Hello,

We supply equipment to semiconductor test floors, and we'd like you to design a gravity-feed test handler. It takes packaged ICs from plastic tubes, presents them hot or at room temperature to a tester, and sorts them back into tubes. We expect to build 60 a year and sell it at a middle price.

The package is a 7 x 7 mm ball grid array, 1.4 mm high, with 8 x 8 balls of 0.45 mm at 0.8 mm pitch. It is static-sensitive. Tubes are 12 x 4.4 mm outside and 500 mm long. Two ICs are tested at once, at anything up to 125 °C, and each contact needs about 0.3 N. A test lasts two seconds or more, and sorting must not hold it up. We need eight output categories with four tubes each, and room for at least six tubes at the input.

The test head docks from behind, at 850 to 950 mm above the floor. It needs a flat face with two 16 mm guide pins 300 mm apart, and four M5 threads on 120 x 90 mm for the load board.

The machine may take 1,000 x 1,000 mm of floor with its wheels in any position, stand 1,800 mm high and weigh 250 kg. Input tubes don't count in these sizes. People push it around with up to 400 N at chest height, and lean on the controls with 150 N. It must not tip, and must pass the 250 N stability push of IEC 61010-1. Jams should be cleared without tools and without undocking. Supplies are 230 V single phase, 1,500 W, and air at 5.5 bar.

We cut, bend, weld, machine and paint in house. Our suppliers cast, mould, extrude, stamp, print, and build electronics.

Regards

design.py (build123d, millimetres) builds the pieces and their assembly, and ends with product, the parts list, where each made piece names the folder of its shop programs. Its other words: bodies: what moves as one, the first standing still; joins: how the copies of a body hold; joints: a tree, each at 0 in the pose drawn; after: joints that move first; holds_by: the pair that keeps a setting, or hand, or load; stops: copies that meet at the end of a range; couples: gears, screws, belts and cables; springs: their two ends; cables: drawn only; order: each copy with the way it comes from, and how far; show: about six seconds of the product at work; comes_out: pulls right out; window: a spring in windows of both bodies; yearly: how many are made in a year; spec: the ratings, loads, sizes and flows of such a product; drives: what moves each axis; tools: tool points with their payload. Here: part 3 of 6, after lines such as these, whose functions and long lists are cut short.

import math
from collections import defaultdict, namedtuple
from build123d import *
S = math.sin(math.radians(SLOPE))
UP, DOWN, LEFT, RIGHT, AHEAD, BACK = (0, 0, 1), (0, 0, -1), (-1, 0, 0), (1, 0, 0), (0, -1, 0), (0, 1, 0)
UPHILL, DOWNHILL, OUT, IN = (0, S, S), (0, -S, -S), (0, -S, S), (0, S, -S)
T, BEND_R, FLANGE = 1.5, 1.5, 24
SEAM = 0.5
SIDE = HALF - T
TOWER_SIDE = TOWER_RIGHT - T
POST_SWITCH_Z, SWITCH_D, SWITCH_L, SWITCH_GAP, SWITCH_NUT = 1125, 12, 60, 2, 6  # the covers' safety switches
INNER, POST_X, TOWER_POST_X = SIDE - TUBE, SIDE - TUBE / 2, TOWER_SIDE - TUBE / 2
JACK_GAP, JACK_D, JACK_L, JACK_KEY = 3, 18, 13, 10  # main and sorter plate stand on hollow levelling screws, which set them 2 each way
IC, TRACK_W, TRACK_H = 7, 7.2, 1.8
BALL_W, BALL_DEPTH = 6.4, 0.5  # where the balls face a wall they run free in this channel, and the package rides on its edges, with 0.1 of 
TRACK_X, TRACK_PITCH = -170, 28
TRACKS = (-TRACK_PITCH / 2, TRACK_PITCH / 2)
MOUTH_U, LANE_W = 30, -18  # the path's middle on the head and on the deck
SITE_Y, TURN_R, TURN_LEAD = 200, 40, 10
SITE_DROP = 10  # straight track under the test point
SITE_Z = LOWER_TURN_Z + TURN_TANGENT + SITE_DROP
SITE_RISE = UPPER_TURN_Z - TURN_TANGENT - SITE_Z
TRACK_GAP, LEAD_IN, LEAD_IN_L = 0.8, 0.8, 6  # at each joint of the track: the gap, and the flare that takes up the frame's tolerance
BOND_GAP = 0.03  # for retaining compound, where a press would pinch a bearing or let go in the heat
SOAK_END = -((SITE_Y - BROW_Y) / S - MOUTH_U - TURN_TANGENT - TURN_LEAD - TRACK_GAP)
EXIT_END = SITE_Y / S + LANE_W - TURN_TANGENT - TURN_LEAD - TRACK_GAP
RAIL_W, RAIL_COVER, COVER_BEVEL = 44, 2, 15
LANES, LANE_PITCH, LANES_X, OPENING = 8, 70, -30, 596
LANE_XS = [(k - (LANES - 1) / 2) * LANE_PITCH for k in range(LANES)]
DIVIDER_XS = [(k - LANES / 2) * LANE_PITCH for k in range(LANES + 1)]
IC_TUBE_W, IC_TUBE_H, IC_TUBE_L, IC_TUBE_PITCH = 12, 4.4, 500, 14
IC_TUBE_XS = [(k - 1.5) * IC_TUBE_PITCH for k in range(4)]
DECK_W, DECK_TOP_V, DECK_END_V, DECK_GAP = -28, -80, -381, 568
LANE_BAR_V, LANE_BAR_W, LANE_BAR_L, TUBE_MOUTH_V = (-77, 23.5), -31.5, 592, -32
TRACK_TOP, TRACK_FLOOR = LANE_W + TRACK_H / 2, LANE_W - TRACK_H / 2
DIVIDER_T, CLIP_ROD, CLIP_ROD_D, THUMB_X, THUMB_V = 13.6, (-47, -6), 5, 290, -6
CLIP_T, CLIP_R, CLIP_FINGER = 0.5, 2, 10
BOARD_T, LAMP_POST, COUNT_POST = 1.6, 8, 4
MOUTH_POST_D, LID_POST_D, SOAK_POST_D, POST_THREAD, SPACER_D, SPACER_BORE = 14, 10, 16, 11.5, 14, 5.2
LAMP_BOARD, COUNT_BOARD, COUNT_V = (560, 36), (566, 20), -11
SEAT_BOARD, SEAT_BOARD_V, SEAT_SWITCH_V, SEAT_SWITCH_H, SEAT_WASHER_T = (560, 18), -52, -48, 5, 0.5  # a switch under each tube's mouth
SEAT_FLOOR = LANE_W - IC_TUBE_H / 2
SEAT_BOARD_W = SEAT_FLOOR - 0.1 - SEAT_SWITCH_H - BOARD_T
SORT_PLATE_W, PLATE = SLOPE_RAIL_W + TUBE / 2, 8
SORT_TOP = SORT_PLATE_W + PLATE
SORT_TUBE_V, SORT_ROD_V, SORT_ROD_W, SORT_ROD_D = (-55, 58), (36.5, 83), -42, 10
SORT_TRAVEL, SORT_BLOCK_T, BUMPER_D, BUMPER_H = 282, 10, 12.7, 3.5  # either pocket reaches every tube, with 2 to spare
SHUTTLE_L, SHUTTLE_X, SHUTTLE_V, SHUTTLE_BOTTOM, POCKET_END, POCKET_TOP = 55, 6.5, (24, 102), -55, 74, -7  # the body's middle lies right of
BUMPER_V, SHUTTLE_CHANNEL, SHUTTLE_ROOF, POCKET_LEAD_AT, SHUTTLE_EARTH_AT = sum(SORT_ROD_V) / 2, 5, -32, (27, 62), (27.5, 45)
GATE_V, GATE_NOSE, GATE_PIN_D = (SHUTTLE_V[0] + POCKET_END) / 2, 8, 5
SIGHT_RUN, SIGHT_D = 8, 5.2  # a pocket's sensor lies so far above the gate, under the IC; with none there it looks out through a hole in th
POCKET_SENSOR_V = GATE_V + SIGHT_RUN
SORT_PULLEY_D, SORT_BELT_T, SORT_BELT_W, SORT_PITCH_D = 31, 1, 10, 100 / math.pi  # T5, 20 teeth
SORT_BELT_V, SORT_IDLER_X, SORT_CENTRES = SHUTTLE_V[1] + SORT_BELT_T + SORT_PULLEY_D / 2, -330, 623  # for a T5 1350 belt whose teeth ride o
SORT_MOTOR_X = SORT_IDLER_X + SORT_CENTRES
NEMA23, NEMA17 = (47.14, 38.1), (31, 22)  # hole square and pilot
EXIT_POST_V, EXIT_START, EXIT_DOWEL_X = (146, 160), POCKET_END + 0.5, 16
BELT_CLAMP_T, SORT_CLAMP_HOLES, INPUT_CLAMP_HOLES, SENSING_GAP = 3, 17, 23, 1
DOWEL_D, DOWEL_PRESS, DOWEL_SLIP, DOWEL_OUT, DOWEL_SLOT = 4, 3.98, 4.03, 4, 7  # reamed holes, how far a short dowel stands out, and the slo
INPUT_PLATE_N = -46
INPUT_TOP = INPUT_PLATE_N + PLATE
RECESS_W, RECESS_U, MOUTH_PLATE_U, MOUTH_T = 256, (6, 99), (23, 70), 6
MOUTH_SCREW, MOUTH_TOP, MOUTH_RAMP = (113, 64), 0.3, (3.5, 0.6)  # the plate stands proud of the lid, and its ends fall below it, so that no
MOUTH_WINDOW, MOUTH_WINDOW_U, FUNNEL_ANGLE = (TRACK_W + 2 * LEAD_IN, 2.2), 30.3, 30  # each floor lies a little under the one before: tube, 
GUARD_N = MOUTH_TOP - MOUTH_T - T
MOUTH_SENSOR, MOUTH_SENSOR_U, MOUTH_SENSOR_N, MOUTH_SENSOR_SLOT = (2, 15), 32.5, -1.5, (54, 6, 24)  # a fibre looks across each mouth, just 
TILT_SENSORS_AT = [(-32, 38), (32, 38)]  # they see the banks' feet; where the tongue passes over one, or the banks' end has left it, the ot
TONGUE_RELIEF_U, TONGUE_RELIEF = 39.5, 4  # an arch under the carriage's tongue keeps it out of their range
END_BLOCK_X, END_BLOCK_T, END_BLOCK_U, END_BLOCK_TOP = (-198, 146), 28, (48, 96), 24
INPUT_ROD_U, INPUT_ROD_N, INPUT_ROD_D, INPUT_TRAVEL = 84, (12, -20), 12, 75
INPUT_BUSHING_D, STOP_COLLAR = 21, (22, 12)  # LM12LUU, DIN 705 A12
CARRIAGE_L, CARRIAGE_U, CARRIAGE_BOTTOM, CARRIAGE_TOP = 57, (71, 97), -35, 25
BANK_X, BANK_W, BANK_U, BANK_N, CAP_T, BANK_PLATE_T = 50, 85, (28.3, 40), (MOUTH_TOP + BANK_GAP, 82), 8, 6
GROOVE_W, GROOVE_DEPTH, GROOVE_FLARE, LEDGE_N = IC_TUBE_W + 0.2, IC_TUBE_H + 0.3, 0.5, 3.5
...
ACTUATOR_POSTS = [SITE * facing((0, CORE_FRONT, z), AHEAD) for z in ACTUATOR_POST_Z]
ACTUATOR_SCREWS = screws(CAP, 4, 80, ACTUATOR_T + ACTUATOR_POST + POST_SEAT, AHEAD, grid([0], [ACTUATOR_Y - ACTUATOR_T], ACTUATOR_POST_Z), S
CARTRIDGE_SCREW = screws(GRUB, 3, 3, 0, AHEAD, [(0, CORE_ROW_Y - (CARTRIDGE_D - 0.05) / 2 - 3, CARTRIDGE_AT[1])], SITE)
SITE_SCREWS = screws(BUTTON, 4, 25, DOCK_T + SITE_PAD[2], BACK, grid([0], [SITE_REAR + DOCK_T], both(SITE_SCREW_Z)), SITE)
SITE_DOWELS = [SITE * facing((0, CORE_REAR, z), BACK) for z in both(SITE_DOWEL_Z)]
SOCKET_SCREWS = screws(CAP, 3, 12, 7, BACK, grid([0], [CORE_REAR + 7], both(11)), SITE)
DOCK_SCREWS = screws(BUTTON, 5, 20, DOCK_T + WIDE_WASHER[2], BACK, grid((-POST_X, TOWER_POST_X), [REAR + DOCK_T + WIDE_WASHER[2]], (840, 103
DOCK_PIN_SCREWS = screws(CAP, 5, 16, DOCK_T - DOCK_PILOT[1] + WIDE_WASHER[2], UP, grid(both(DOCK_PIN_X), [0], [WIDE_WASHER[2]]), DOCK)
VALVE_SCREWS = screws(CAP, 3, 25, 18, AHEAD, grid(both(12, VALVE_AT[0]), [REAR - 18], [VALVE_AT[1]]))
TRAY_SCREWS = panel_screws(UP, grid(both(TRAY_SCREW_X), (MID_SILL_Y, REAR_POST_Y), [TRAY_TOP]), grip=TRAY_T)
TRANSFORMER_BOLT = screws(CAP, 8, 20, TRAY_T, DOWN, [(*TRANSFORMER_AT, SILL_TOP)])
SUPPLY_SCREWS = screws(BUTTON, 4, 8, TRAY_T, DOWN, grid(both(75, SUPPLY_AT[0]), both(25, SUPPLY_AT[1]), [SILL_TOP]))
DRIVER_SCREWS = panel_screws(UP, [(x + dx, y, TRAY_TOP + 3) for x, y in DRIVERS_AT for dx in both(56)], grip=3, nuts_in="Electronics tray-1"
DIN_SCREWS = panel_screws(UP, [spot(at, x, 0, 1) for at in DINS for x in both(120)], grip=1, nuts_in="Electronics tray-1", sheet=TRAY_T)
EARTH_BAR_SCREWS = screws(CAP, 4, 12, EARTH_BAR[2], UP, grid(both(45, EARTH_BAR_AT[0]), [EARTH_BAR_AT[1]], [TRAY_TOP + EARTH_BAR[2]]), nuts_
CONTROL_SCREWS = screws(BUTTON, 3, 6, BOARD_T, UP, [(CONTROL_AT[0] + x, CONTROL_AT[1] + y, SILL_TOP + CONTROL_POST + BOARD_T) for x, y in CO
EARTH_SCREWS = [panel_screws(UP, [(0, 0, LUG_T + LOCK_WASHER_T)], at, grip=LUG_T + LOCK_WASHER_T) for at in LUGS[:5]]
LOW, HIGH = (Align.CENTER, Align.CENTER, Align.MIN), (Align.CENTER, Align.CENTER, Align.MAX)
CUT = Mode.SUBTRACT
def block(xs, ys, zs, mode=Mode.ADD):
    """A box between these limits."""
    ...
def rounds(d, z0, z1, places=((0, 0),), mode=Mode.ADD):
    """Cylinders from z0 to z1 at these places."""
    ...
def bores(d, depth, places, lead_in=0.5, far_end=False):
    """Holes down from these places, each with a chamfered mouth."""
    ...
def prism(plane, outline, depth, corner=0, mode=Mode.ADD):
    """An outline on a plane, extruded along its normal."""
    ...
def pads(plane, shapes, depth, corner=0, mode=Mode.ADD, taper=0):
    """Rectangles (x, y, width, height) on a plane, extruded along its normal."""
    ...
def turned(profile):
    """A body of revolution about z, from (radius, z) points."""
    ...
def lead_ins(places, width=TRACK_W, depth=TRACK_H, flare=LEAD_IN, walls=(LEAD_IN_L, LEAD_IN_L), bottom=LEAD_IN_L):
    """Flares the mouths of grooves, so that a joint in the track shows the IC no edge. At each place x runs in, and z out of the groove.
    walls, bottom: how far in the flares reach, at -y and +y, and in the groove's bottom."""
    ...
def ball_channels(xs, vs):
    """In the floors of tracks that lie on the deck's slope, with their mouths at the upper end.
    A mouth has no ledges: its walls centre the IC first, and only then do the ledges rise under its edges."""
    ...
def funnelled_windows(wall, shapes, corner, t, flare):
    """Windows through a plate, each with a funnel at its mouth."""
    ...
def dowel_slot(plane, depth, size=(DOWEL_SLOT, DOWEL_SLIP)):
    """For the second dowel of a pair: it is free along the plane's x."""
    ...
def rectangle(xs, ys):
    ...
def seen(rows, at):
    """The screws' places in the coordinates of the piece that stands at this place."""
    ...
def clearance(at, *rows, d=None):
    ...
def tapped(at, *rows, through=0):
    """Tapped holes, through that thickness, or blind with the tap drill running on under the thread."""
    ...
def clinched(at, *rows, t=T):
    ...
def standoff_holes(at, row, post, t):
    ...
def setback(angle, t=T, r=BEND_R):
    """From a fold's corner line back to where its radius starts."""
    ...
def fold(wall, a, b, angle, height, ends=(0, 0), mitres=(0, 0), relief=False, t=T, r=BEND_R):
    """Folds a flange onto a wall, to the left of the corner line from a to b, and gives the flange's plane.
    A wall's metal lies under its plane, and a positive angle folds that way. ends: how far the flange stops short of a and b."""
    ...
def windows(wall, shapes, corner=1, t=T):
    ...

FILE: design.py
def make_console_bezel():
    width, high, depth = CONSOLE
    wall, face = CONSOLE_WALL, Plane.XY.offset(depth)

    def shell(inset):
        """The case's body, less so much all round: its top falls toward the face."""
        with BuildPart(mode=Mode.PRIVATE) as body:
            top, z = high / 2 - inset, depth - inset
            prism(Plane.YZ.offset(inset - width / 2), [(-top, 0), (top + CONSOLE_RISE, 0), (top + CONSOLE_RISE, 15 - inset / 2), (top, z), (-top, z)], width - 2 * inset)
            fillet([edge for edge in body.edges() if edge.center().Z > 1], 5 - inset)
        return body.part

    def funnel(grow, mode):
        with BuildSketch(face.offset(-grow)) as mouth, Locations(SCREEN_RECESS[:2]):
            RectangleRounded(SCREEN_RECESS[2] + 2 * grow, SCREEN_RECESS[3] + 2 * grow, 4)
        with BuildSketch(face.offset(-SCREEN_SINK - grow)) as throat, Locations(SCREEN_AT):
            RectangleRounded(SCREEN[0] + 2 * grow, SCREEN[1] + 2 * grow, 3)
        loft([mouth.sketch, throat.sketch], ruled=True, mode=mode)

    with BuildPart() as bezel:
        add(shell(0))
        add(shell(wall), mode=CUT)
        funnel(wall, Mode.ADD)
        pads(face.offset(-KEY_WALL), [(*KEY_BOARD_AT, KEY_BOARD[0] - 4, KEY_BOARD[1])], KEY_WALL - 1, 3)  # guides the keys
        rounds(10, 0, depth - 2, [at[:2] for at in CASE_SPOTS if at[1] < 0])
        rounds(10, 0, 28, [at[:2] for at in CASE_SPOTS if at[1] > 0])
        pads(Plane.XY, [(x, y + math.copysign(5, y), 3, 10) for x, y, _ in CASE_SPOTS if y > 0], 14)
        rounds(8, MONITOR_Z, depth - 2, [tuple(at.position)[:2] for at in seen([MONITOR_SCREWS], CONSOLE_FACE)])
        rounds(7, KEY_BOARD_Z + BOARD_T, depth - 2, KEY_BOARD_HOLES)
        funnel(0, CUT)
        pads(face.offset(-SCREEN_SINK), [(*SCREEN_AT, *SCREEN)], -wall, 3, CUT)
        pads(face, [(x, y, w + 0.8, h + 0.8) for x, y, w, h in KEYS], -KEY_WALL, 1.9, CUT)
        rounds(16.3, depth, depth - KEY_WALL, [KEY_SWITCH_AT], CUT)
        with BuildSketch(face):  # the groove round the front panel
            RectangleRounded(width - 16, high - 14, 4)
            RectangleRounded(width - 19, high - 17, 2.5, mode=CUT)
        extrude(amount=-0.8, mode=CUT)
        for row, pilot in ((CASE_SCREWS, 3.3), (MONITOR_SCREWS, 2.3), (KEY_BOARD_SCREWS, 2.3)):
            rounds(pilot, -row.grip, -row.length - 0.6, seen([row], CONSOLE_FACE), CUT)
    return bezel.part


def make_key_mat():
    """All keys on one web; each hangs in a thin membrane, and is hollow over its switch."""
    with BuildPart() as mat:
        pads(Plane.XY, [(*KEY_BOARD_AT, KEY_BOARD[0] - 4, KEY_BOARD[1])], MAT_T, 3)
        pads(Plane.XY.offset(MAT_T), KEYS, KEY_WALL + 5, 1.5, taper=1.5)
        pads(Plane.XY, [(x, y, w + 2.2, h + 2.2) for x, y, w, h in KEYS], MAT_T - 0.4, 2.6, CUT)
        pads(Plane.XY, [(x, y, w - 2.4, h - 2.4) for x, y, w, h in KEYS], 2.6, 1, CUT)
        rounds(8, 0, MAT_T, KEY_BOARD_HOLES, CUT)
        rounds(24, 0, MAT_T, [KEY_SWITCH_AT], CUT)
    return mat.part


def bare_board(size, holes, more=()):
    """A circuit board about its middle, with its mounting holes."""
    with BuildPart() as board:
        with BuildSketch():
            Rectangle(*size)
            for x, y, d in [(x, y, 3.2) for x, y in holes] + list(more):
                with Locations((x, y)):
                    Circle(d / 2, mode=CUT)
        extrude(amount=BOARD_T)
    return board.part


def on_key_board(x, y):
    return x - KEY_BOARD_AT[0], y - KEY_BOARD_AT[1]

STRIP_HOLES = [(x, 0) for x in DIVIDER_XS[1::2]]


def make_key_board():
    return bare_board(KEY_BOARD, [on_key_board(*at) for at in KEY_BOARD_HOLES], [(*on_key_board(*KEY_SWITCH_AT), 24)])


def make_lamp_board():
    return bare_board(LAMP_BOARD, STRIP_HOLES)


def make_count_board():
    return bare_board(COUNT_BOARD, STRIP_HOLES)


def make_seat_board():
    return bare_board(SEAT_BOARD, [(x, 0) for x in SEAT_SCREW_XS])


def make_control_board():
    return bare_board(CONTROL_BOARD, CONTROL_HOLES)


def make_electronics_tray():
    t = dict(t=TRAY_T, r=TRAY_T)
    with BuildPart() as tray:
        floor = Plane.XY.offset(TRAY_T)
        prism(floor, rectangle(both(TRAY_HALF - TRAY_T), TRAY_Y), -TRAY_T)
        fold(floor, (TRAY_T - TRAY_HALF, TRAY_Y[0]), (TRAY_T - TRAY_HALF, TRAY_Y[1]), -90, 20, **t)
        fold(floor, (TRAY_HALF - TRAY_T, TRAY_Y[1]), (TRAY_HALF - TRAY_T, TRAY_Y[0]), -90, 20, **t)
        clearance(TRAY, TRAY_SCREWS, TRANSFORMER_BOLT, SUPPLY_SCREWS)
        clinched(TRAY, DRIVER_SCREWS, DIN_SCREWS, EARTH_BAR_SCREWS, t=TRAY_T)
        standoff_holes(TRAY, CONTROL_SCREWS, CONTROL_POST, TRAY_T)
    return tray.part


# ---------------------------------------------------------------- input (A1)
def side_on(x):
    """The plane on which a unit's side profiles are drawn."""
    return Plane.YZ.offset(x)


def along_x(x, spots):
    return [facing((x, *at), RIGHT) for at in spots]


# The first sensor sees the carriage's edge where no tube stands over a track. With the second they see it all through the left half,
# so that it always knows the way home and passes only tubes that it has emptied
HOME_SENSORS_AT = [(x - CARRIAGE_L / 2, INPUT_ROD_U - 4) for x in (0, -35)]


def make_input_plate():
    left, right = -SIDE + 4 - TRACK_X, TOWER_SIDE - 4 - TRACK_X
    with BuildPart() as plate:
        prism(Plane.XY.offset(INPUT_PLATE_N), [(left, -4), (right, -4), (right, 98), (135, 98), (135, 128), (-148, 128), (-148, 98), (left, 98)], PLATE, 6)
        top = Plane.XY.offset(INPUT_TOP)
        windows(top, [(0, 29, 80, 34)], 5, PLATE)  # for the soak rail, and the leads of the mouth plate's sensors
        windows(top, [(INPUT_MOTOR_X + INPUT_CENTRES, INPUT_BELT_U, 12, 6)], 2.9, PLATE)  # the idler slides here to tension the belt
        rounds(NEMA17[1] + 0.2, INPUT_PLATE_N, INPUT_TOP, [(INPUT_MOTOR_X, INPUT_BELT_U)], CUT)
        rounds(8, INPUT_PLATE_N, INPUT_TOP, HOME_SENSORS_AT, CUT)
        rounds(SWITCH_D, INPUT_PLATE_N, INPUT_TOP, [LID_SWITCH_AT], CUT)
        clearance(INPUT, INPUT_PLATE_SCREWS, END_BLOCK_SCREWS, INPUT_MOTOR_SCREWS, MOUTH_POST_SCREWS, LID_POST_SCREWS)
    return plate.part


def make_end_block():
    with BuildPart() as end:
        prism(side_on(-END_BLOCK_T / 2), rectangle(END_BLOCK_U, (INPUT_TOP, END_BLOCK_TOP)), END_BLOCK_T)
        fillet(end.edges().filter_by(Axis.X).group_by(Axis.Z)[-1], 2)
        bores(INPUT_ROD_D, END_BLOCK_T, along_x(END_BLOCK_T / 2, [(INPUT_ROD_U, n) for n in INPUT_ROD_N]), far_end=True)
        rounds(4, 2, -9, seen(INPUT_ROD_SCREWS, END_BLOCKS[0]), CUT)
        tapped(END_BLOCKS[0], END_BLOCK_SCREWS)
    return end.part


def on_stop_face(run):
    """A point of the plane that the bank key's foot comes to when the banks are tilted right down."""
    tilt, lever = math.radians(TILT), LOADER_FOOT - PIVOT[1]
    return PIVOT[0] - lever * math.sin(tilt) - run * math.cos(tilt), PIVOT[1] + lever * math.cos(tilt) - run * math.sin(tilt)


def make_input_carriage():
    """Hangs through the recess on two rods. Its tongue reaches between the banks and carries their pivot, its post the magnet."""
    (u0, u1), post, under, corner = CARRIAGE_U, CARRIAGE_POST_U, BANK_N[0], 7.2
    tongue_w, tongue_top, post_top = 2 * BANK_X - BANK_W - 0.2, LOADER_FOOT - 2, MAGNET_N + 8
    toe = on_stop_face(10)
    with BuildPart() as carriage:
        prism(side_on(-CARRIAGE_L / 2), [(post, under), (u0, under), (u0, CARRIAGE_BOTTOM), (u1, CARRIAGE_BOTTOM), (u1, CARRIAGE_TOP), (post + 10, CARRIAGE_TOP),
                                         (post + 10, post_top), (post, post_top)], CARRIAGE_L)
        prism(side_on(-tongue_w / 2), [(toe[0], under), (post, under), (post, tongue_top), (BANK_U[0], tongue_top), on_stop_face(2), toe], tongue_w)
        fillet([edge for edge in carriage.edges().filter_by(Axis.X) if (edge.center().Y, edge.center().Z) in ((post, tongue_top), (post + 10, CARRIAGE_TOP))], corner)
        rounds(2 * corner, 0, -CARRIAGE_L, along_x(CARRIAGE_L / 2, [(u0 - corner, under)]), CUT)  # lets the cutter into the corner over the mouth plate
        rounds(2 * corner, 0, -tongue_w, along_x(tongue_w / 2, [(TONGUE_RELIEF_U, under + TONGUE_RELIEF - corner)]), CUT)
        bores(INPUT_BUSHING_D + BOND_GAP, CARRIAGE_L, along_x(CARRIAGE_L / 2, [(INPUT_ROD_U, n) for n in INPUT_ROD_N]))  # seats of LM12LUU bushings
        bores(PIVOT_D - 0.02, tongue_w, along_x(tongue_w / 2, [PIVOT]), 0.3)  # the pivot is pressed in
        rounds(3, 0, 10, [facing((0, post, MAGNET_N), BACK)], CUT)  # M3 for the magnet's stud
        tapped(INPUT, INPUT_CLAMP_SCREWS)
    return carriage.part


def belt_clamp(spacing, width, thick, pitch, teeth, tooth):
    """Its feet stand on the slide, on both sides of the belt; the belt's teeth (wide, high) lie in its grooves."""
    long = 20
    with BuildPart() as clamp:
        pads(Plane.XY.offset(-thick), [(0, 0, long, spacing + 9)], thick + BELT_CLAMP_T, 2)
        block(both(long / 2), both(width / 2 + 1), (-thick, 0), CUT)
        with BuildSketch(), GridLocations(pitch, 0, teeth, 1):
            SlotOverall(width + 1.8, tooth[0], rotation=90)
        extrude(amount=tooth[1], mode=CUT)
        rounds(CLEAR[3], -thick, BELT_CLAMP_T, [(0, y) for y in both(spacing / 2)], CUT)
    return clamp.part


def make_input_belt_clamp():
    return belt_clamp(INPUT_CLAMP_HOLES, INPUT_BELT_W, INPUT_BELT_T, 2, 9, (1.2, 0.8))  # GT2


def make_bank_plate():
    half = BANK_X + BANK_W / 2
    with BuildPart() as plate:
        prism(Plane.XZ.offset(-BANK_U[1]), rectangle(both(half), (LOADER_FOOT, BANK_N[1])), -BANK_PLATE_T, 2)
        tapped(INPUT, BANK_SCREWS, KEY_THUMB, KEY_SCREW, MAGNET_DISC_SCREW, through=BANK_PLATE_T)
    return plate.part


def make_tube_bank():
    """Four grooves; each is flared at its head, and narrows at its foot to a ledge that stops the tube and lets the ICs by."""
    u0, n1, under = BANK_U[0], BANK_N[1], Plane.XZ.offset(-BANK_U[0])
    with BuildPart() as bank:
        block(both(BANK_W / 2), BANK_U, BANK_N)
        chamfer(bank.edges().filter_by(Axis.X).group_by(Axis.Z)[0].sort_by(Axis.Y)[0], 2)  # clears the mouth plate as it tilts
        pads(under, [(x, LEDGE_N + n1 / 2, GROOVE_W, n1) for x in IC_TUBE_XS], -GROOVE_DEPTH, 1.6, CUT)
        pads(under, [(x, 2, TRACK_W + 0.6, 8) for x in IC_TUBE_XS], -GROOVE_DEPTH, mode=CUT)
        lead_ins([facing((x, u0, n1), AHEAD, DOWN) for x in IC_TUBE_XS], GROOVE_W, GROOVE_DEPTH, GROOVE_FLARE)
        bores(PIVOT_D + 0.03, 13.5, [facing((hand * BANK_W / 2, *PIVOT), way) for hand, way in HANDS], 0.3)  # the inner one turns on the pivot
        clearance(BANKS[0], BANK_SCREWS)
        tapped(BANKS[0], CAP_SCREWS)
    return bank.part


def make_bank_cap():
    with BuildPart() as cap:
        pads(Plane.XY.offset(BANK_N[1]), [(0, 31, BANK_W, 26)], CAP_T, 2)
        funnelled_windows(Plane.XY.offset(BANK_N[1] + CAP_T), [(x, BANK_U[0] + GROOVE_DEPTH / 2, GROOVE_W + 0.2, GROOVE_DEPTH + 0.2) for x in IC_TUBE_XS], 1.6, CAP_T, 0.6)
        clearance(BANKS[0], CAP_SCREWS)
    return cap.part


def fingers(root, drop):
    """Four leaf fingers along +y from root: each rises, falls drop below the base onto its tube, and ends in a lead-in."""
    leaf, rise, fall = dict(t=CLIP_T, r=CLIP_R), 15, 10
    run = (8 * math.sin(math.radians(rise)) + drop) / math.sin(math.radians(fall))
    for x in IC_TUBE_XS:
        wall = fold(Plane.XY, (x - CLIP_FINGER / 2, root), (x + CLIP_FINGER / 2, root), -rise, 8, **leaf)
        wall = fold(wall, (0, 8), (CLIP_FINGER, 8), rise + fall, run, **leaf)
        fold(wall, (0, run), (CLIP_FINGER, run), -35, 6, **leaf)


INPUT_CLIPS = [at * facing((0, BANK_U[0] - CLIP_T, 0), AHEAD) for at in BANKS]
KEEPERS = [at * facing((0, KEEPER_U, 0), AHEAD) for at in BANKS]


def make_input_clip():
    root = KEEPER_END + 1
    with BuildPart() as clip:
        prism(Plane.XY, rectangle(both(BANK_W / 2), (LEDGE_N, root - setback(-15, CLIP_T, CLIP_R))), -CLIP_T)
        fingers(root, 0.9)
        clearance(INPUT_CLIPS[0], BANK_SCREWS)
    return clip.part


def make_bank_keeper():
    with BuildPart() as keeper:
        prism(Plane.XY, rectangle(both(BANK_W / 2), (6, KEEPER_END)), -KEEPER_T, 1.5)
        windows(Plane.XY, [(x, 15, 23, 11) for x in both(18)], 1.5, KEEPER_T)
        clearance(KEEPERS[0], BANK_SCREWS)
    return keeper.part


def make_bank_key():
    """Spaces the two banks; its forked foot holds their keepers down, and stops the tilt on the carriage's tongue."""
    half = BANK_X - BANK_W / 2 - 0.1
    with BuildPart() as key:
        block(both(half), (KEEPER_U, BANK_U[1]), (LOADER_FOOT, 78))
        pads(Plane.XZ.offset(-KEEPER_U), [(0, LOADER_FOOT + 7, 34, 14)], 5, 3)
        pads(Plane.XZ.offset(-KEEPER_U), [(x, LOADER_FOOT + 14, 6.4, 20) for x in both(7)], 5, 3.1, CUT)
        clearance(INPUT, KEY_THUMB, KEY_SCREW)
    return key.part


def make_mouth_plate():
    """The ICs in the tubes slide over it until their tube stands over a track. The carriage moves only while both mouths are clear and the banks stand."""
    half, (run, fall) = RECESS_W / 2 - SEAM, MOUTH_RAMP
    with BuildPart() as plate:
        side = [(half, MOUTH_TOP - MOUTH_T), (half, MOUTH_TOP - fall), (half - run, MOUTH_TOP)]
        prism(Plane.XZ.offset(-MOUTH_PLATE_U[1]), side + [(-x, n) for x, n in side[::-1]], MOUTH_PLATE_U[1] - MOUTH_PLATE_U[0])
        funnelled_windows(Plane.XY.offset(MOUTH_TOP), [(x, MOUTH_WINDOW_U, *MOUTH_WINDOW) for x in TRACKS], 0.8, MOUTH_T, LEAD_IN)
        windows(Plane.XY.offset(MOUTH_TOP), [(x, *MOUTH_SENSOR_SLOT) for x in TRACKS], 2, MOUTH_T)  # the fibres turn down through these
        rounds(MOUTH_SENSOR[0] + 0.1, MOUTH_PLATE_U[0], MOUTH_SENSOR_SLOT[0], at_height(0, [(x, MOUTH_SENSOR_N) for x in TRACKS]), CUT)  # open at the front, so that a clear mouth gives no echo
        rounds(8, MOUTH_TOP, MOUTH_TOP - MOUTH_T, TILT_SENSORS_AT, CUT)  # M8 x 1
        rounds(MOUTH_SENSOR_SCREWS.d, 1, -MOUTH_T, seen([MOUTH_SENSOR_SCREWS], INPUT), CUT)
        clearance(INPUT, MOUTH_SCREWS)
    return plate.part


def make_recess_guard():
    """The dark floor of the recess: its front keeps fingers off the hot rail, its ears off the belt's pulleys."""
    edge, arm = RECESS_W / 2 - SEAM, INPUT_TRAVEL + CARRIAGE_L / 2 + 1.5
    half = [(edge, RECESS_U[0] - 2), (edge, RECESS_U[1] - 1), (arm, RECESS_U[1] - 1), (arm, GUARD_EDGE_U)]
    with BuildPart() as guard:
        prism(Plane.XY.offset(GUARD_N), half + [(-x, u) for x, u in half[::-1]], T, 2)
        windows(Plane.XY.offset(GUARD_N + T), [(x, INPUT_ROD_U, 17, 7) for x in both(arm)], 3)  # over the stop collars' set screws
        clearance(INPUT, MOUTH_SCREWS)
    return guard.part


def post(d, length):
    """A pillar, tapped M4 at both ends."""
    with BuildPart() as pillar:
        Cylinder(d / 2, length, align=LOW)
        chamfer(pillar.edges().filter_by(GeomType.CIRCLE), 0.5)
        rounds(4 - PITCH[4], 0, length, mode=CUT)
        rounds(4, 0, POST_THREAD, [(0, 0, 0), (0, 0, length - POST_THREAD)], CUT)
    return pillar.part


def make_mouth_post():
    return post(MOUTH_POST_D, GUARD_N - INPUT_TOP)


def make_lid_post():
    return post(LID_POST_D, LID_POST)


def idler_spacer(length):
    bore, rim = SPACER_BORE / 2, SPACER_D / 2
    with BuildPart() as spacer:
        turned([(bore, 0), (rim, 0), (rim, length - 4.5), (rim - 0.5, length - 4), (4, length - 4), (4, length), (bore, length)])  # bears on the inner ring only
    return spacer.part


def make_input_idler_spacer():
    return idler_spacer(INPUT_ROD_N[1] - 5 - INPUT_TOP)


# ---------------------------------------------------------------- soak chamber
def above(u):
    """The plane at that u, parallel to the main plate: x as ever, y along n, looking down at the plate."""
    return Plane.XZ.offset(-u)


def at_height(u, spots):
    return [facing((x, u, n), BACK) for x, n in spots]


def make_main_plate():
    left, right, tail = -SIDE + 3 - TRACK_X, TOWER_SIDE - 3 - TRACK_X, (CHAMBER_X[0] - CHAMBER_FLANGE, CHAMBER_X[1] + CHAMBER_FLANGE)
    ears = (-465, -175)
    with BuildPart() as plate:
        prism(above(FLOOR_U), [(tail[0], MAIN_N[0]), (tail[1], MAIN_N[0]), (tail[1], ears[0]), (right, ears[0]), (right, ears[1]), (tail[1], ears[1]), (tail[1], MAIN_N[1]),
                              (tail[0], MAIN_N[1]), (tail[0], ears[1]), (left, ears[1]), (left, ears[0]), (tail[0], ears[0])], MAIN_T, 6)
        for d, at in ((14, BLOWER_AT), (GROMMET_HOLE, LEAD_HOLE_AT), (4, AIR_PROBE_AT)):
            rounds(d, 0, -MAIN_T, at_height(FLOOR_U, [at]), CUT)
        clearance(INPUT, MAIN_SCREWS, d=JACK_D)  # M18 x 1 for the levelling screws
        clearance(INPUT, SOAK_FOOT_SCREWS, AIR_HEATER_SCREWS)
        tapped(INPUT, CHAMBER_SCREWS, BLOWER_SCREWS, EARTH_SCREWS[2], through=MAIN_T)
    return plate.part


def make_soak_post():
    return post(SOAK_POST_D, SOAK_POST_L)


def make_soak_rail():
    with BuildPart() as rail:
        block(both(RAIL_W / 2), (SOAK_BOTTOM, SOAK_TOP), (SOAK_END, SOAK_START))
        for x in TRACKS:
            block(both(TRACK_W / 2, x), (SOAK_TOP - TRACK_H, SOAK_TOP), (SOAK_END, SOAK_START), CUT)
        block(both(RAIL_W / 2), (SOAK_BOTTOM, GUARD_EDGE_U + 1), (SOAK_START - SOAK_STEP, SOAK_START), CUT)
        lead_ins([facing((x, SOAK_TOP, SOAK_START), BACK, DOWN) for x in TRACKS], bottom=SOAK_RAMP)
        windows(above(SOAK_BOTTOM), [(0, SOAK_POST_N[0], *GROWTH_SLOT)], 2.5, SOAK_TOP - SOAK_BOTTOM)
        clearance(INPUT, SOAK_RAIL_SCREW)
        tapped(INPUT, SOAK_COVER_SCREWS, TRACK_HEATER_SCREWS)
        rounds(4, 0, SOAK_BOTTOM - SOAK_TOP, at_height(SOAK_TOP, [(0, PROBE_N), (0, CUT_OUT_N)]), CUT)
    return rail.part


BEVEL_RUN = LEAD_IN / math.tan(math.radians(COVER_BEVEL))  # the lead-in that is ground under a cover's upper end


def make_soak_cover():
    """Keeps the ICs, which ride on their backs here, in their tracks; a jam is cleared through its slots."""
    with BuildPart() as cover:
        prism(above(SOAK_TOP), rectangle(both(RAIL_W / 2), (SOAK_END, SOAK_START)), -RAIL_COVER)
        prism(side_on(-RAIL_W / 2), [(SOAK_TOP, SOAK_START), (SOAK_TOP, SOAK_START - BEVEL_RUN), (SOAK_TOP + LEAD_IN, SOAK_START)], RAIL_W, mode=CUT)
        windows(above(SOAK_TOP), [(x, n, 3, 90) for x in TRACKS for n in range(-160, -600, -100)], 1.4, RAIL_COVER)
        rounds(4, 0, RAIL_COVER, at_height(SOAK_TOP, [(x, FEED_SENSOR_N) for x in TRACKS]), CUT)
        rounds(CLEAR[4], 0, RAIL_COVER, at_height(SOAK_TOP, [(0, PROBE_N), (0, CUT_OUT_N)]), CUT)
        windows(above(SOAK_TOP), [(0, SOAK_POST_N[0], *GROWTH_SLOT)], 2.5, RAIL_COVER)
        clearance(INPUT, SOAK_RAIL_SCREW, SOAK_COVER_SCREWS)
    return cover.part


CHAMBER_W, CHAMBER_L = CHAMBER_X[1] - CHAMBER_X[0], CHAMBER_N[1] - CHAMBER_N[0]
CHAMBER_MID = sum(CHAMBER_X) / 2
CHAMBER = INPUT * facing((CHAMBER_MID, FLOOR_U + CHAMBER_H, sum(CHAMBER_N) / 2), BACK)
ROOM = (CHAMBER_W - 2 * CHAMBER_T, CHAMBER_L - 2 * CHAMBER_T, CHAMBER_H - CHAMBER_T)
RAIL_NOTCH = (RAIL_W + 2, SOAK_COVER_TOP + 1 - FLOOR_U)
PAD_U, END_PAD_N = FLOOR_U + ROOM[2] / 2, (CHAMBER_N[0] + CHAMBER_T, CHAMBER_N[1] - CHAMBER_T - PAD)


def make_chamber_hood():
    t, x, y = dict(t=CHAMBER_T, r=CHAMBER_T), CHAMBER_W / 2, CHAMBER_L / 2
    gap, high = (2 * CHAMBER_T + 0.2,) * 2, CHAMBER_H - CHAMBER_T
    with BuildPart() as box:
        prism(Plane.XY, rectangle(both(x), both(y)), -CHAMBER_T)
        for a, b in (((x, y), (x, -y)), ((-x, -y), (-x, y))):
            wall = fold(Plane.XY, a, b, 90, high, gap, **t)
            fold(wall, (0, high), (2 * y, high), -90, CHAMBER_FLANGE, gap, **t)
        for a, b in (((-x, y), (x, y)), ((x, -y), (-x, -y))):
            fold(Plane.XY, a, b, 90, CHAMBER_H - SEAM, gap, **t)
        block(both(RAIL_NOTCH[0] / 2, -CHAMBER_MID), both(y + 1), (-CHAMBER_H, RAIL_NOTCH[1] - CHAMBER_H), CUT)
        clearance(CHAMBER, CHAMBER_SCREWS)
    return box.part


DUCT = INPUT * facing((BLOWER_AT[0], DUCT_U, BLOWER_AT[1]), BACK)


def make_air_duct():
    """Over the blower's wheel and the heater: all the air that the wheel draws through the grille goes out between the fins."""
    t, x, (far, near) = dict(t=CHAMBER_T, r=CHAMBER_T), DUCT_W / 2, (BLOWER_AT[1] - n for n in DUCT_N)
    gap, high = 2 * CHAMBER_T + 0.2, DUCT_U - FLOOR_U - PAD - SEAM
    with BuildPart() as duct:
        prism(Plane.XY, rectangle(both(x), (near, far)), -CHAMBER_T)
        fold(Plane.XY, (x, far), (x, near), 90, high, (0, gap), **t)
        fold(Plane.XY, (-x, near), (-x, far), 90, high, (gap, 0), **t)
        fold(Plane.XY, (x, near), (-x, near), 90, high, (gap, gap), **t)
        with BuildSketch() as grille:
            with GridLocations(DUCT_INLET / 2 + GRILLE_BAR, GRILLE_SLOT + GRILLE_BAR, 2, DUCT_INLET // (GRILLE_SLOT + GRILLE_BAR)):
                Rectangle(DUCT_INLET / 2, GRILLE_SLOT)
            Circle(DUCT_INLET / 2, mode=Mode.INTERSECT)
        extrude(grille.sketch, -CHAMBER_T, dir=UP, mode=CUT)
        clearance(DUCT, DUCT_SCREWS)
    return duct.part


def make_roof_pad():
    with BuildPart() as pad:
        pads(Plane.XY, [(0, 0, ROOM[0] - 2 * PAD, ROOM[1] - 2 * PAD)], PAD)
    return pad.part


def make_side_pad():
    with BuildPart() as pad:
        pads(Plane.XY, [(0, 0, ROOM[1] - 2 * PAD, ROOM[2] - 2)], PAD)
    return pad.part


def make_end_pad():
    """Its notch lies close round the rail and the pad under it."""
    half = (ROOM[2] - 2) / 2
    with BuildPart() as pad:
        pads(Plane.XY, [(0, 0, ROOM[0] - 1, 2 * half)], PAD)
        block(both(RAIL_W / 2, -CHAMBER_MID), (-half, SOAK_COVER_TOP - PAD_U), (0, PAD), CUT)
    return pad.part


def make_rail_pad():
    """Fills the hood's notch under the rail, and stays there when the hood comes off."""
    with BuildPart() as pad:
        pads(Plane.XY, [(0, 0, RAIL_W, SOAK_POST_L)], PAD)
    return pad.part


def make_floor_pad():
    with BuildPart() as pad:
        pads(above(FLOOR_U), [(CHAMBER_MID, sum(CHAMBER_N) / 2, ROOM[0] - 2 * PAD - 1, ROOM[1] - 2 * PAD - 1)], -PAD)
        rounds(17, 0, PAD, at_height(FLOOR_U, [(0, n) for n in SOAK_POST_N] + [BLOWER_AT, AIR_PROBE_AT]), CUT)
        rounds(22, 0, PAD, at_height(FLOOR_U, [(AIR_HEATER_AT[0], n) for n in AIR_HEATER_FEET]), CUT)  # stands off the heater's feet
        rounds(GROMMET_HOLE + 4, 0, PAD, at_height(FLOOR_U, [LEAD_HOLE_AT]), CUT)
    return pad.part


# ---------------------------------------------------------------- test site (A2 to A5)
def turn_point(offset, upper, run=0):
    """Where the line that runs offset behind the track leaves the upper or lower turn, and run further on."""
    sign, z = (1, SITE_RISE) if upper else (-1, -SITE_DROP)
    return -TURN_R + (TURN_R + offset - run) * S, z + sign * (TURN_R + offset + run) * S


def track_line(offset, run):
    """Draws the line that runs offset behind the track's middle: in, round the upper turn, down, round the lower turn and out."""
    for upper, z in ((True, SITE_RISE), (False, -SITE_DROP)):
        Line(turn_point(offset, upper, run), turn_point(offset, upper))
        RadiusArc(turn_point(offset, upper), (offset, z), (TURN_R + offset) * (1 if upper else -1))
    Line((offset, SITE_RISE), (offset, -SITE_DROP))


def site_blank(half):
    """The outline of core and cheeks: along the front of the track, and from its upper mouth round the back to the lower one."""
    top, bottom = (turn_point(CORE_REAR, upper, TURN_LEAD) for upper in (True, False))
    with BuildSketch(side_on(-half)) as outline:
        with BuildLine():
            track_line(CORE_FRONT, TURN_LEAD)
            Polyline(turn_point(CORE_FRONT, True, TURN_LEAD), top, (CORE_REAR, top[1]), (CORE_REAR, bottom[1]), bottom, turn_point(CORE_FRONT, False, TURN_LEAD))
        make_face()
    extrude(outline.sketch, 2 * half, dir=RIGHT)


def site_grooves(half, depth, rear, nose=()):
    """The track, in both sides of a piece: from its front wall to so far behind its middle. nose: the pocket at the test point."""
    for hand, way in HANDS:
        with BuildSketch(side_on(hand * half)) as groove:
            with BuildLine():
                for offset in (-TRACK_H / 2, rear):
                    track_line(offset, TURN_LEAD + 1)
                for upper in (True, False):
                    Line(*(turn_point(offset, upper, TURN_LEAD + 1) for offset in (-TRACK_H / 2, rear)))
            make_face()
            if nose:
                with Locations((nose[0], 0)):
                    RectangleRounded(2 * CORE_REAR + 4, *nose[1:], align=(Align.MIN, Align.CENTER))
        extrude(groove.sketch, -depth, dir=way, mode=CUT)


def site_lead_ins(half, depth):
    """On both sides of a piece: where the tracks come in, and where their ledges begin again under the socket."""
    rear = TRACK_H / 2
    for hand, way in HANDS:
        lead_ins([facing((hand * half, *turn_point(0, True, TURN_LEAD)), way, IN)], TRACK_H, depth, walls=(SITE_RAMP, LEAD_IN_L)[::hand])
        prism(side_on(hand * half), [(rear, -NOSE_ROOM), (rear + LEAD_IN, -NOSE_ROOM), (rear, -NOSE_ROOM - LEAD_IN_L)], -hand * depth, mode=CUT)

def make_site_core():
    """Both tracks lie open in its sides, with the balls' channel behind them; the cheeks close them."""
    depth = TRACK_W - CHEEK_GROOVE
    with BuildPart() as core:
        site_blank(CORE_HALF)
        site_grooves(CORE_HALF, BALL_W, TRACK_H / 2 + BALL_DEPTH)
        site_grooves(CORE_HALF, depth, TRACK_H / 2)
        for x in TRACKS:
            block(both(TRACK_W / 2, x), (0, CORE_REAR), both(NOSE_ROOM), CUT)  # the socket's nose stands here
        site_lead_ins(CORE_HALF, depth)
        for d, heights in ((PIN_D + STOP_PLAY, [STOP_PIN_Z]), (PIN_D + GUIDE_PLAY, (RELEASE_PIN_Z, CLAMP_PIN_Z)), (PLUNGER_D + GUIDE_PLAY, [0])):
            bores(d, -CORE_FRONT, [facing(at, AHEAD) for at in grid(TRACKS, [CORE_FRONT], heights)], 0.2)
        bores(ACTUATOR_POST_D + SEAT_GAP, POST_SEAT, [SITE.inverse() * at for at in ACTUATOR_POSTS], 0.3)
        bores(CARTRIDGE_D, 2 * CORE_HALF, along_x(CORE_HALF, [CARTRIDGE_AT]))
        rounds(3, 1, -5, seen([CARTRIDGE_SCREW], SITE), CUT)
        for d, deep in ((4, 11.5), (4 - PITCH[4], 13)):  # M4 for the probe and the cut-out
            rounds(d, 0, -deep, [SITE.inverse() * at for at in (SITE_PROBE, SITE_CUT_OUT)], CUT)
        bores(DOWEL_D + BOND_GAP, 7, [SITE.inverse() * at for at in CHEEK_DOWELS], 0.3)
        lower, upper = (SITE.inverse() * at for at in SITE_DOWELS)
        bores(DOWEL_SLIP, SITE_DOWEL_DEPTH + 1, [lower], 0.3)
        dowel_slot(Plane(upper * Rot(0, 0, 90)), SITE_DOWEL_DEPTH)  # the core grows upward as it warms
        tapped(SITE, *CORE_SCREWS, SITE_SCREWS, ACTUATOR_SCREWS, SOCKET_SCREWS, EARTH_SCREWS[3])
    return core.part


def make_site_cheek():
    """An insulating cover on two dowels and two thumb screws: with it off, a whole track lies open. Either face has the track's outer ledge."""
    with BuildPart() as side:
        site_blank(CHEEK_T / 2)
        site_grooves(CHEEK_T / 2, CHEEK_GROOVE, TRACK_H / 2, (-3, IC + 1, 1))
        site_lead_ins(CHEEK_T / 2, CHEEK_GROOVE)
        windows(side_on(CHEEK_T / 2), [(CORE_FRONT, CARTRIDGE_AT[1], 20, 7)], 3.2, CHEEK_T)  # for the heater's leads
        for d, spots in ((CLEAR[4], grid([0], [CORE_ROW_Y], CHEEK_SCREW_Z)), (DOWEL_D + 0.1, grid([0], [CORE_ROW_Y], CHEEK_DOWEL_Z)), (4, [(0, 0, 0)])):
            rounds(d, *both(CHEEK_T / 2), [facing(at, RIGHT) for at in spots], CUT)
    return side.part


def make_site_pad():
    half = (SITE_SCREW_Z - SITE_DOWEL_Z) / 2
    with BuildPart() as pad:
        pads(Plane.XY, [(0, 0, *SITE_PAD[:2])], SITE_PAD[2], 2)
        for d, y in ((CLEAR[4], half), (DOWEL_D + 0.2, -half)):
            rounds(d, 0, SITE_PAD[2], [(0, y)], CUT)
    return pad.part


def make_actuator_post():
    """Dowel and spacer in one; its thin wall keeps the core's heat from the actuators."""
    with BuildPart() as sleeve:
        rounds(ACTUATOR_POST_D, -POST_SEAT, ACTUATOR_POST + POST_SEAT)
        chamfer(sleeve.edges().filter_by(GeomType.CIRCLE), 0.5)
        rounds(CLEAR[4], -POST_SEAT, ACTUATOR_POST + POST_SEAT, mode=CUT)
    return sleeve.part


def make_actuator_plate():
    """The lower post places it, the upper one squares it, in a slot that lets the core grow."""
    seat, (lower, upper) = ACTUATOR_POST_D + SEAT_GAP, (facing((0, ACTUATOR_Y, z), BACK, UP) for z in ACTUATOR_POST_Z)
    with BuildPart() as plate:
        prism(Plane.XZ.offset(-ACTUATOR_Y), rectangle(both(CORE_HALF + CHEEK_T), (-36, 94)), ACTUATOR_T, 3)
        rounds(12, 0, -ACTUATOR_T, [SITE.inverse() * at for at in SOLENOIDS], CUT)  # M12 x 1 for the solenoids
        rounds(16, 0, -ACTUATOR_T, [facing((0, ACTUATOR_Y, 0), BACK)], CUT)  # M16 x 1.5, ISO 6432
        bores(seat, POST_SEAT, [lower], 0.3)
        dowel_slot(Plane(upper), POST_SEAT, (seat + 2, seat))
        clearance(SITE, ACTUATOR_SCREWS)
    return plate.part


def yoke(outline, pins, arm):
    """The pins are bonded in on a gauge that sets their tips; at the end of the arm a solenoid's core is seated, and pulls."""
    prism(Plane.XZ, outline + [(-x, z) for x, z in outline[::-1]], -YOKE_T, 1.5)
    bores(PIN_D + BOND_GAP, YOKE_T, [facing((x, 0, 0), AHEAD) for x in pins], 0.3)
    bores(SOLENOID_CORE_D + SEAT_GAP, YOKE_SEAT, [facing((0, 0, -arm), AHEAD)], 0.3)
    rounds(CLEAR[3], 0, YOKE_T, [facing((0, 0, -arm), BACK)], CUT)


def make_pin_yoke():
    """Carries a pin for each track, to stand in the ICs' way."""
    with BuildPart() as plate:
        yoke([(6, -YOKE_ARM - 5), (YOKE_W / 2, -4), (YOKE_W / 2, 2.2)], TRACKS, YOKE_ARM)
    return plate.part


def make_clamp_arm():
    """Each track has its own clamp, with its own spring, so that ICs of any height are held."""
    with BuildPart() as plate:
        yoke([(5, -CLAMP_ARM - 5), (5, 4)], [0], CLAMP_ARM)
    return plate.part


def make_return_spring():
    """Round the solenoid's core: it keeps the pins in the track while the coil is off."""
    with BuildPart() as spring:
        turned(rectangle((SPRING_D / 2 - SPRING_WIRE, SPRING_D / 2), (0, SPRING_L)))
    return spring.part


def make_plunger_yoke():
    """The cylinder pushes midway between the two pins, which are bonded in on a gauge that sets their tips level."""
    with BuildPart() as plate:
        prism(Plane.XZ, rectangle(both(YOKE_W / 2 + 2), both(6)), -PLATE, 1.5)
        bores(PLUNGER_D + BOND_GAP, PLATE, [facing((x, PLATE, 0), BACK) for x in TRACKS], 0.3)
        rounds(6, 0, PLATE, [facing((0, 0, 0), BACK)], CUT)  # tapped for the cylinder's rod
    return plate.part


def make_docking_plate():
    sides = DOCK_FLOAT - SIDE - TRACK_X, TOWER_SIDE - DOCK_FLOAT - TRACK_X
    with BuildPart() as plate:
        prism(Plane.XY, rectangle(sides, [z - SITE_Z for z in DOCK_Z]), -DOCK_T, 3)
        windows(Plane.XY, [(0, 0, *DOCK_WINDOW)], 5, DOCK_T)
        bores(DOCK_PILOT[0], DOCK_T, [DOCK.inverse() * at for at in DOCK_PINS])
        bores(DOWEL_PRESS, DOCK_T, [(0, z) for z in both(SITE_DOWEL_Z)], 0.3)
        rounds(5, 0, -DOCK_T, grid(*(both(pitch / 2) for pitch in STIFFENER_HOLES), [0]), CUT)  # M5: they draw the load board onto the socket, and close the plunger's force
        clearance(DOCK, DOCK_SCREWS, d=DOCK_SCREWS.d + 2 * DOCK_FLOAT)
        clearance(DOCK, SITE_SCREWS)
        tapped(DOCK, VALVE_SCREWS, through=DOCK_T)
    return plate.part


def make_docking_pin():
    """Stands on its pilot in a reamed hole. It guides the tester's head, whose latch draws up in its neck."""
    r, pilot, long = DOCK_PIN_D / 2, DOCK_PILOT[0] / 2 - 0.015, DOCK_PILOT[1]
    with BuildPart() as pin:
        turned([(0, -long), (pilot - 0.5, -long), (pilot, 0.5 - long), (pilot, 0), (r, 0), (r, 14), (5, 14), (5, 20), (r, 20), (r, 24), (5, 32), (0, 32)])
        tapped(DOCK_PINS[0], DOCK_PIN_SCREWS)
    return pin.part


def make_dock_gasket():
    with BuildPart() as gasket:
        with BuildSketch():
            RectangleRounded(DOCK_WINDOW[0] + 20, DOCK_WINDOW[1] + 20, 10)
            RectangleRounded(*DOCK_WINDOW, 5, mode=CUT)
        extrude(amount=GASKET_T)
    return gasket.part


# ---------------------------------------------------------------- sorter (A6, A7) and lanes
SORT_HOME_AT = (-320, 92)  # at the left end of the travel, so that home always lies to the left


def make_exit_rail():
    with BuildPart() as rail:
        block(both(RAIL_W / 2), (EXIT_START, EXIT_END), (DECK_W, TRACK_TOP))
        for x in TRACKS:
            block(both(TRACK_W / 2, x), (EXIT_START, EXIT_END), (TRACK_FLOOR, TRACK_TOP), CUT)
        ball_channels(TRACKS, (EXIT_START, EXIT_END))
        bores(DOWEL_SLIP, DOWEL_OUT + 1.5, [facing((*at, DECK_W), DOWN) for at in EXIT_DOWELS], 0.3)
        tapped(SHUTTLE, EXIT_SCREWS, through=TRACK_TOP - DECK_W)
        tapped(SHUTTLE, EXIT_COVER_SCREWS)
    return rail.part


def make_exit_cover():
    with BuildPart() as cover:
        prism(Plane.XY.offset(TRACK_TOP), rectangle(both(RAIL_W / 2), (EXIT_START, EXIT_END)), RAIL_COVER)
        prism(side_on(-RAIL_W / 2), [(EXIT_END, TRACK_TOP), (EXIT_END, TRACK_TOP + LEAD_IN), (EXIT_END - BEVEL_RUN, TRACK_TOP)], RAIL_W, mode=CUT)
        windows(Plane.XY.offset(LANE_COVER_TOP), [(x, (EXIT_START + EXIT_END) / 2, 3, 130) for x in TRACKS], 1.4, RAIL_COVER)
        clearance(SHUTTLE, EXIT_COVER_SCREWS)
    return cover.part


def make_exit_post():
    """Two dowels in each end set the rail square to the sorter plate."""
    with BuildPart() as pillar:
        pads(Plane.XY.offset(SORT_TOP), [(0, sum(EXIT_POST_V) / 2, RAIL_W, 26)], DECK_W - SORT_TOP, 3)
        bores(DOWEL_PRESS, DECK_W - SORT_TOP, [Pos(*at, DECK_W) for at in EXIT_DOWELS], 0.3, far_end=True)
        clearance(SHUTTLE, EXIT_SCREWS)
    return pillar.part


def make_sorter_plate():
    left, right, top, tab = -INNER + 2, SORT_MOTOR_X + 32, 140, both(RAIL_W / 2 + 3, TRACK_X)
    with BuildPart() as plate:
        prism(Plane.XY.offset(SORT_PLATE_W), [(left, LANE_BAR_V[0]), (right, LANE_BAR_V[0]), (right, top + 12), (SORT_MOTOR_X - 32, top + 12), (SORT_MOTOR_X - 32, top), (tab[1], top),
                                               (tab[1], top + 27), (tab[0], top + 27), (tab[0], top), (left, top)], PLATE, 5)
        windows(Plane.XY.offset(SORT_TOP), [(SORT_IDLER_X, SORT_BELT_V, 12, 6)], 2.9, PLATE)  # the idler slides here to tension the belt
        for d, at in ((NEMA23[1] + 0.2, (SORT_MOTOR_X, SORT_BELT_V)), (8, SORT_HOME_AT), (GROMMET_HOLE, LANE_LEAD_AT), (GROMMET_HOLE, SEAT_LEAD_AT)):
            rounds(d, SORT_PLATE_W, SORT_TOP, [at], CUT)
        bores(DOWEL_SLIP, PLATE, [(TRACK_X + x, v, SORT_TOP) for x, v in EXIT_DOWELS] + [(LANES_X + x, v, w) for x, v, w in FOOT_DOWELS], 0.3)
        clearance(DECK, SORT_PLATE_SCREWS, d=JACK_D)  # M18 x 1 for the levelling screws
        clearance(DECK, SORT_BLOCK_SCREWS, FOOT_SCREWS, EXIT_SCREWS)
        tapped(DECK, SORT_MOTOR_SCREWS, through=PLATE)
    return plate.part


def make_rod_block():
    with BuildPart() as end:
        prism(side_on(-SORT_BLOCK_T / 2), rectangle((21, 98), (SORT_TOP, SORT_ROD_W + 11)), SORT_BLOCK_T)
        fillet(end.edges().filter_by(Axis.X).group_by(Axis.Z)[-1], 3)
        bores(SORT_ROD_D, SORT_BLOCK_T, along_x(SORT_BLOCK_T / 2, [(v, SORT_ROD_W) for v in SORT_ROD_V]), far_end=True)
        rounds(4, 0, -9, seen([SORT_ROD_SCREWS], SORT_BLOCKS[0]), CUT)
        tapped(SORT_BLOCKS[0], SORT_BLOCK_SCREWS)
    return end.part


def make_shuttle():
    """Its top is the floor of both pockets; it steps down to pass under the exit rail. Its end walls meet the bumpers."""
    (v0, v1), (left, right), step = SHUTTLE_V, both(SHUTTLE_L / 2, SHUTTLE_X), DECK_W - 1.5
    with BuildPart() as shuttle:
        prism(side_on(left), [(v0, SHUTTLE_BOTTOM), (v1, SHUTTLE_BOTTOM), (v1, step), (POCKET_END, step), (POCKET_END, TRACK_FLOOR), (v0, TRACK_FLOOR)], SHUTTLE_L)
        for inner, end in zip(both(12, SHUTTLE_X), (left, right)):  # its corners clear the pulleys' flanges
            prism(Plane.XY.offset(step), [(inner, v1), (end, v1), (end, v1 - 4.5)], SHUTTLE_BOTTOM - step, mode=CUT)
        ball_channels(TRACKS, (v0, POCKET_END))
        bores(19 + BOND_GAP, SHUTTLE_L, along_x(right, [(v, SORT_ROD_W) for v in SORT_ROD_V]))  # seats of LM10LUU bushings
        block((left, right), both(11, BUMPER_V), (SHUTTLE_BOTTOM, SHUTTLE_BOTTOM + SHUTTLE_CHANNEL), CUT)  # passes over the levelling screws
        pads(Plane.XY.offset(SHUTTLE_BOTTOM), [(SHUTTLE_X, BUMPER_V, SHUTTLE_L - 6, 22)], SHUTTLE_ROOF - SHUTTLE_BOTTOM, 4.1, CUT)  # holds the pockets' sensors
        rounds(4, SHUTTLE_ROOF, TRACK_FLOOR, [(x, POCKET_SENSOR_V) for x in TRACKS], CUT)
        bores(CLEAR[5], TRACK_FLOOR - SHUTTLE_ROOF, [Pos(*POCKET_LEAD_AT, TRACK_FLOOR)])  # for the sensors' leads
        tapped(SHUTTLE, POCKET_SCREWS, SORT_CLAMP_SCREWS, EARTH_SCREWS[4])
    return shuttle.part


def make_shuttle_pocket():
    half, high = (POCKET_END - SHUTTLE_V[0]) / 2, POCKET_TOP - TRACK_FLOOR
    with BuildPart() as pocket:
        block((-12, 7), both(half), (0, high))
        block(both(TRACK_W / 2), both(half), (0, TRACK_H), CUT)
        lead_ins([facing((0, end * half, 0), DOWN, (0, -end, 0)) for end in (-1, 1)])
        rounds(8, high, high - GATE_NOSE - 1.2, mode=CUT)  # M8 x 0.75 for the gate's solenoid
        rounds(7.25, high, TRACK_H, mode=CUT)
        rounds(SIGHT_D, high, TRACK_H, [(0, v) for v in both(SIGHT_RUN)], CUT)  # the upper one is over the sensor, whichever way round the pocket stands
        tapped(POCKETS[0], P_CLIP_SCREWS[1], through=high - TRACK_H)
        clearance(POCKETS[1], POCKET_SCREWS)
    return pocket.part


def make_sort_belt_clamp():
    return belt_clamp(SORT_CLAMP_HOLES, SORT_BELT_W, SORT_BELT_T, 5, 4, (2.7, 1.2))  # T5


def make_sort_idler():
    """Two 625 bearings are bonded in from above, against a lip."""
    rim, flange, seat = SORT_PULLEY_D / 2, SORT_PULLEY_D / 2 + 2, (16 + BOND_GAP) / 2
    with BuildPart() as idler:
        turned([(6.8, -6.5), (flange, -6.5), (flange, -5.5), (rim, -5.5), (rim, 5.5), (flange, 5.5), (flange, 6.5), (seat + 0.4, 6.5), (seat, 6.1), (seat, -3.5), (6.8, -3.5)])
    return idler.part


def make_sort_idler_spacer():
    return idler_spacer(IDLER_TOP - 10 - SORT_TOP)


def make_lane_foot():
    with BuildPart() as foot:
        pads(Plane.XY.offset(SORT_TOP), [(0, -25, 12, 86)], LANE_BAR_W - SORT_TOP, 2)
        bores(DOWEL_PRESS, LANE_BAR_W - SORT_TOP, [Pos(0, *LANE_DOWELS[0][1:])], 0.3, far_end=True)  # a dowel in each end
        tapped(LANE_FEET[0], FOOT_SCREWS, LANE_BAR_SCREWS)
    return foot.part


CHANNEL_XS = [x + dx for x in LANE_XS for dx in IC_TUBE_XS]


def make_lane_bar():
    """32 tracks, each ending in the seat of a tube."""
    (v0, v1), top = LANE_BAR_V, Plane.XY.offset(TRACK_TOP)
    with BuildPart() as bar:
        block(both(LANE_BAR_L / 2), LANE_BAR_V, (LANE_BAR_W, TRACK_TOP))
        pads(top, [(x, (v0 + v1) / 2, TRACK_W, v1 - v0) for x in CHANNEL_XS], -TRACK_H, mode=CUT)
        pads(top, [(x, (v0 + TUBE_MOUTH_V) / 2 - 2, IC_TUBE_W + 0.2, TUBE_MOUTH_V - v0 + 4) for x in CHANNEL_XS], SEAT_FLOOR - TRACK_TOP, 1.6, CUT)
        ball_channels(CHANNEL_XS, LANE_BAR_V)
        bores(DOWEL_SLIP, DOWEL_OUT + 1.5, [facing(LANE_DOWELS[0], DOWN)], 0.3)
        dowel_slot(Plane(facing(LANE_DOWELS[1], DOWN)), DOWEL_OUT + 1)
        pads(Plane.XY.offset(LANE_BAR_W), [(0, SEAT_BOARD_V, SEAT_BOARD[0] + 9, SEAT_BOARD[1] + 1)], SEAT_BOARD_W + BOARD_T + SEAT_WASHER_T - LANE_BAR_W, 6.2, CUT)  # for the seat board
        rounds(6.5, SEAT_BOARD_W, SEAT_FLOOR, [(x, SEAT_SWITCH_V) for x in CHANNEL_XS], CUT)  # its switches stand in these
        clearance(LANE_UNIT, LANE_BAR_SCREWS, DIVIDER_SCREWS)
        tapped(LANE_UNIT, LANE_COVER_SCREWS, CLIP_SCREWS, SEAT_SCREWS)
    return bar.part


def make_lane_cover():
    with BuildPart() as cover:
        prism(Plane.XY.offset(TRACK_TOP), rectangle(both(COUNT_BOARD[0] / 2 + 1), (TUBE_MOUTH_V, LANE_BAR_V[1])), RAIL_COVER)
        windows(Plane.XY.offset(LANE_COVER_TOP), [(x, -1, 4.5, 34) for x in CHANNEL_XS], 2, RAIL_COVER)  # the counting beams look through these
        clearance(LANE_UNIT, LANE_COVER_SCREWS, CLIP_SCREWS)
        standoff_holes(LANE_UNIT, COUNT_SCREWS, COUNT_POST, RAIL_COVER)
    return cover.part


LANE_CLIPS = [LANE_UNIT * Location((x, 0, LANE_COVER_TOP + CLIP_T), (0, 0, 180)) for x in LANE_XS]


def make_lane_clip():
    root = 36
    with BuildPart() as clip:
        prism(Plane.XY, rectangle(both(27), (22.5, root - setback(-15, CLIP_T, CLIP_R))), -CLIP_T)
        fingers(root, LANE_COVER_TOP - LANE_W - IC_TUBE_H / 2 + 0.35)
        clearance(LANE_CLIPS[0], CLIP_SCREWS)
    return clip.part


def make_lane_divider():
    nose, under = TUBE_MOUTH_V - SEAM, LANE_COVER_TOP + SEAM
    with BuildPart() as divider:
        prism(side_on(-DIVIDER_T / 2), [(-76, TRACK_TOP), (nose, TRACK_TOP), (nose, under), (-23, under), (-23, -1.5), (-58, -1.5), (-76, -11)], DIVIDER_T)
        rounds(CLIP_ROD_D + 0.1, 0, -DIVIDER_T, along_x(DIVIDER_T / 2, [CLIP_ROD]), CUT)
        tapped(DIVIDERS[0], DIVIDER_SCREWS)
    return divider.part


# ---------------------------------------------------------------- bought pieces, drawn to their catalogue sizes
def hexagon(across_flats, z0, z1, mode=Mode.ADD):
    with BuildSketch(Plane.XY.offset(z0)) as sketch:
        RegularPolygon(across_flats / 2, 6, major_radius=False)
    extrude(sketch.sketch, z1 - z0, dir=UP, mode=mode)


def ring(outside, bore, z0, z1):
    with BuildPart() as part:
        turned(rectangle((bore / 2, outside / 2), (z0, z1)))
    return part.part


CAP_HEAD = {3: (5.5, 2.5), 4: (7, 3), 5: (8.5, 4), 6: (10, 5), 8: (13, 6)}  # across, key
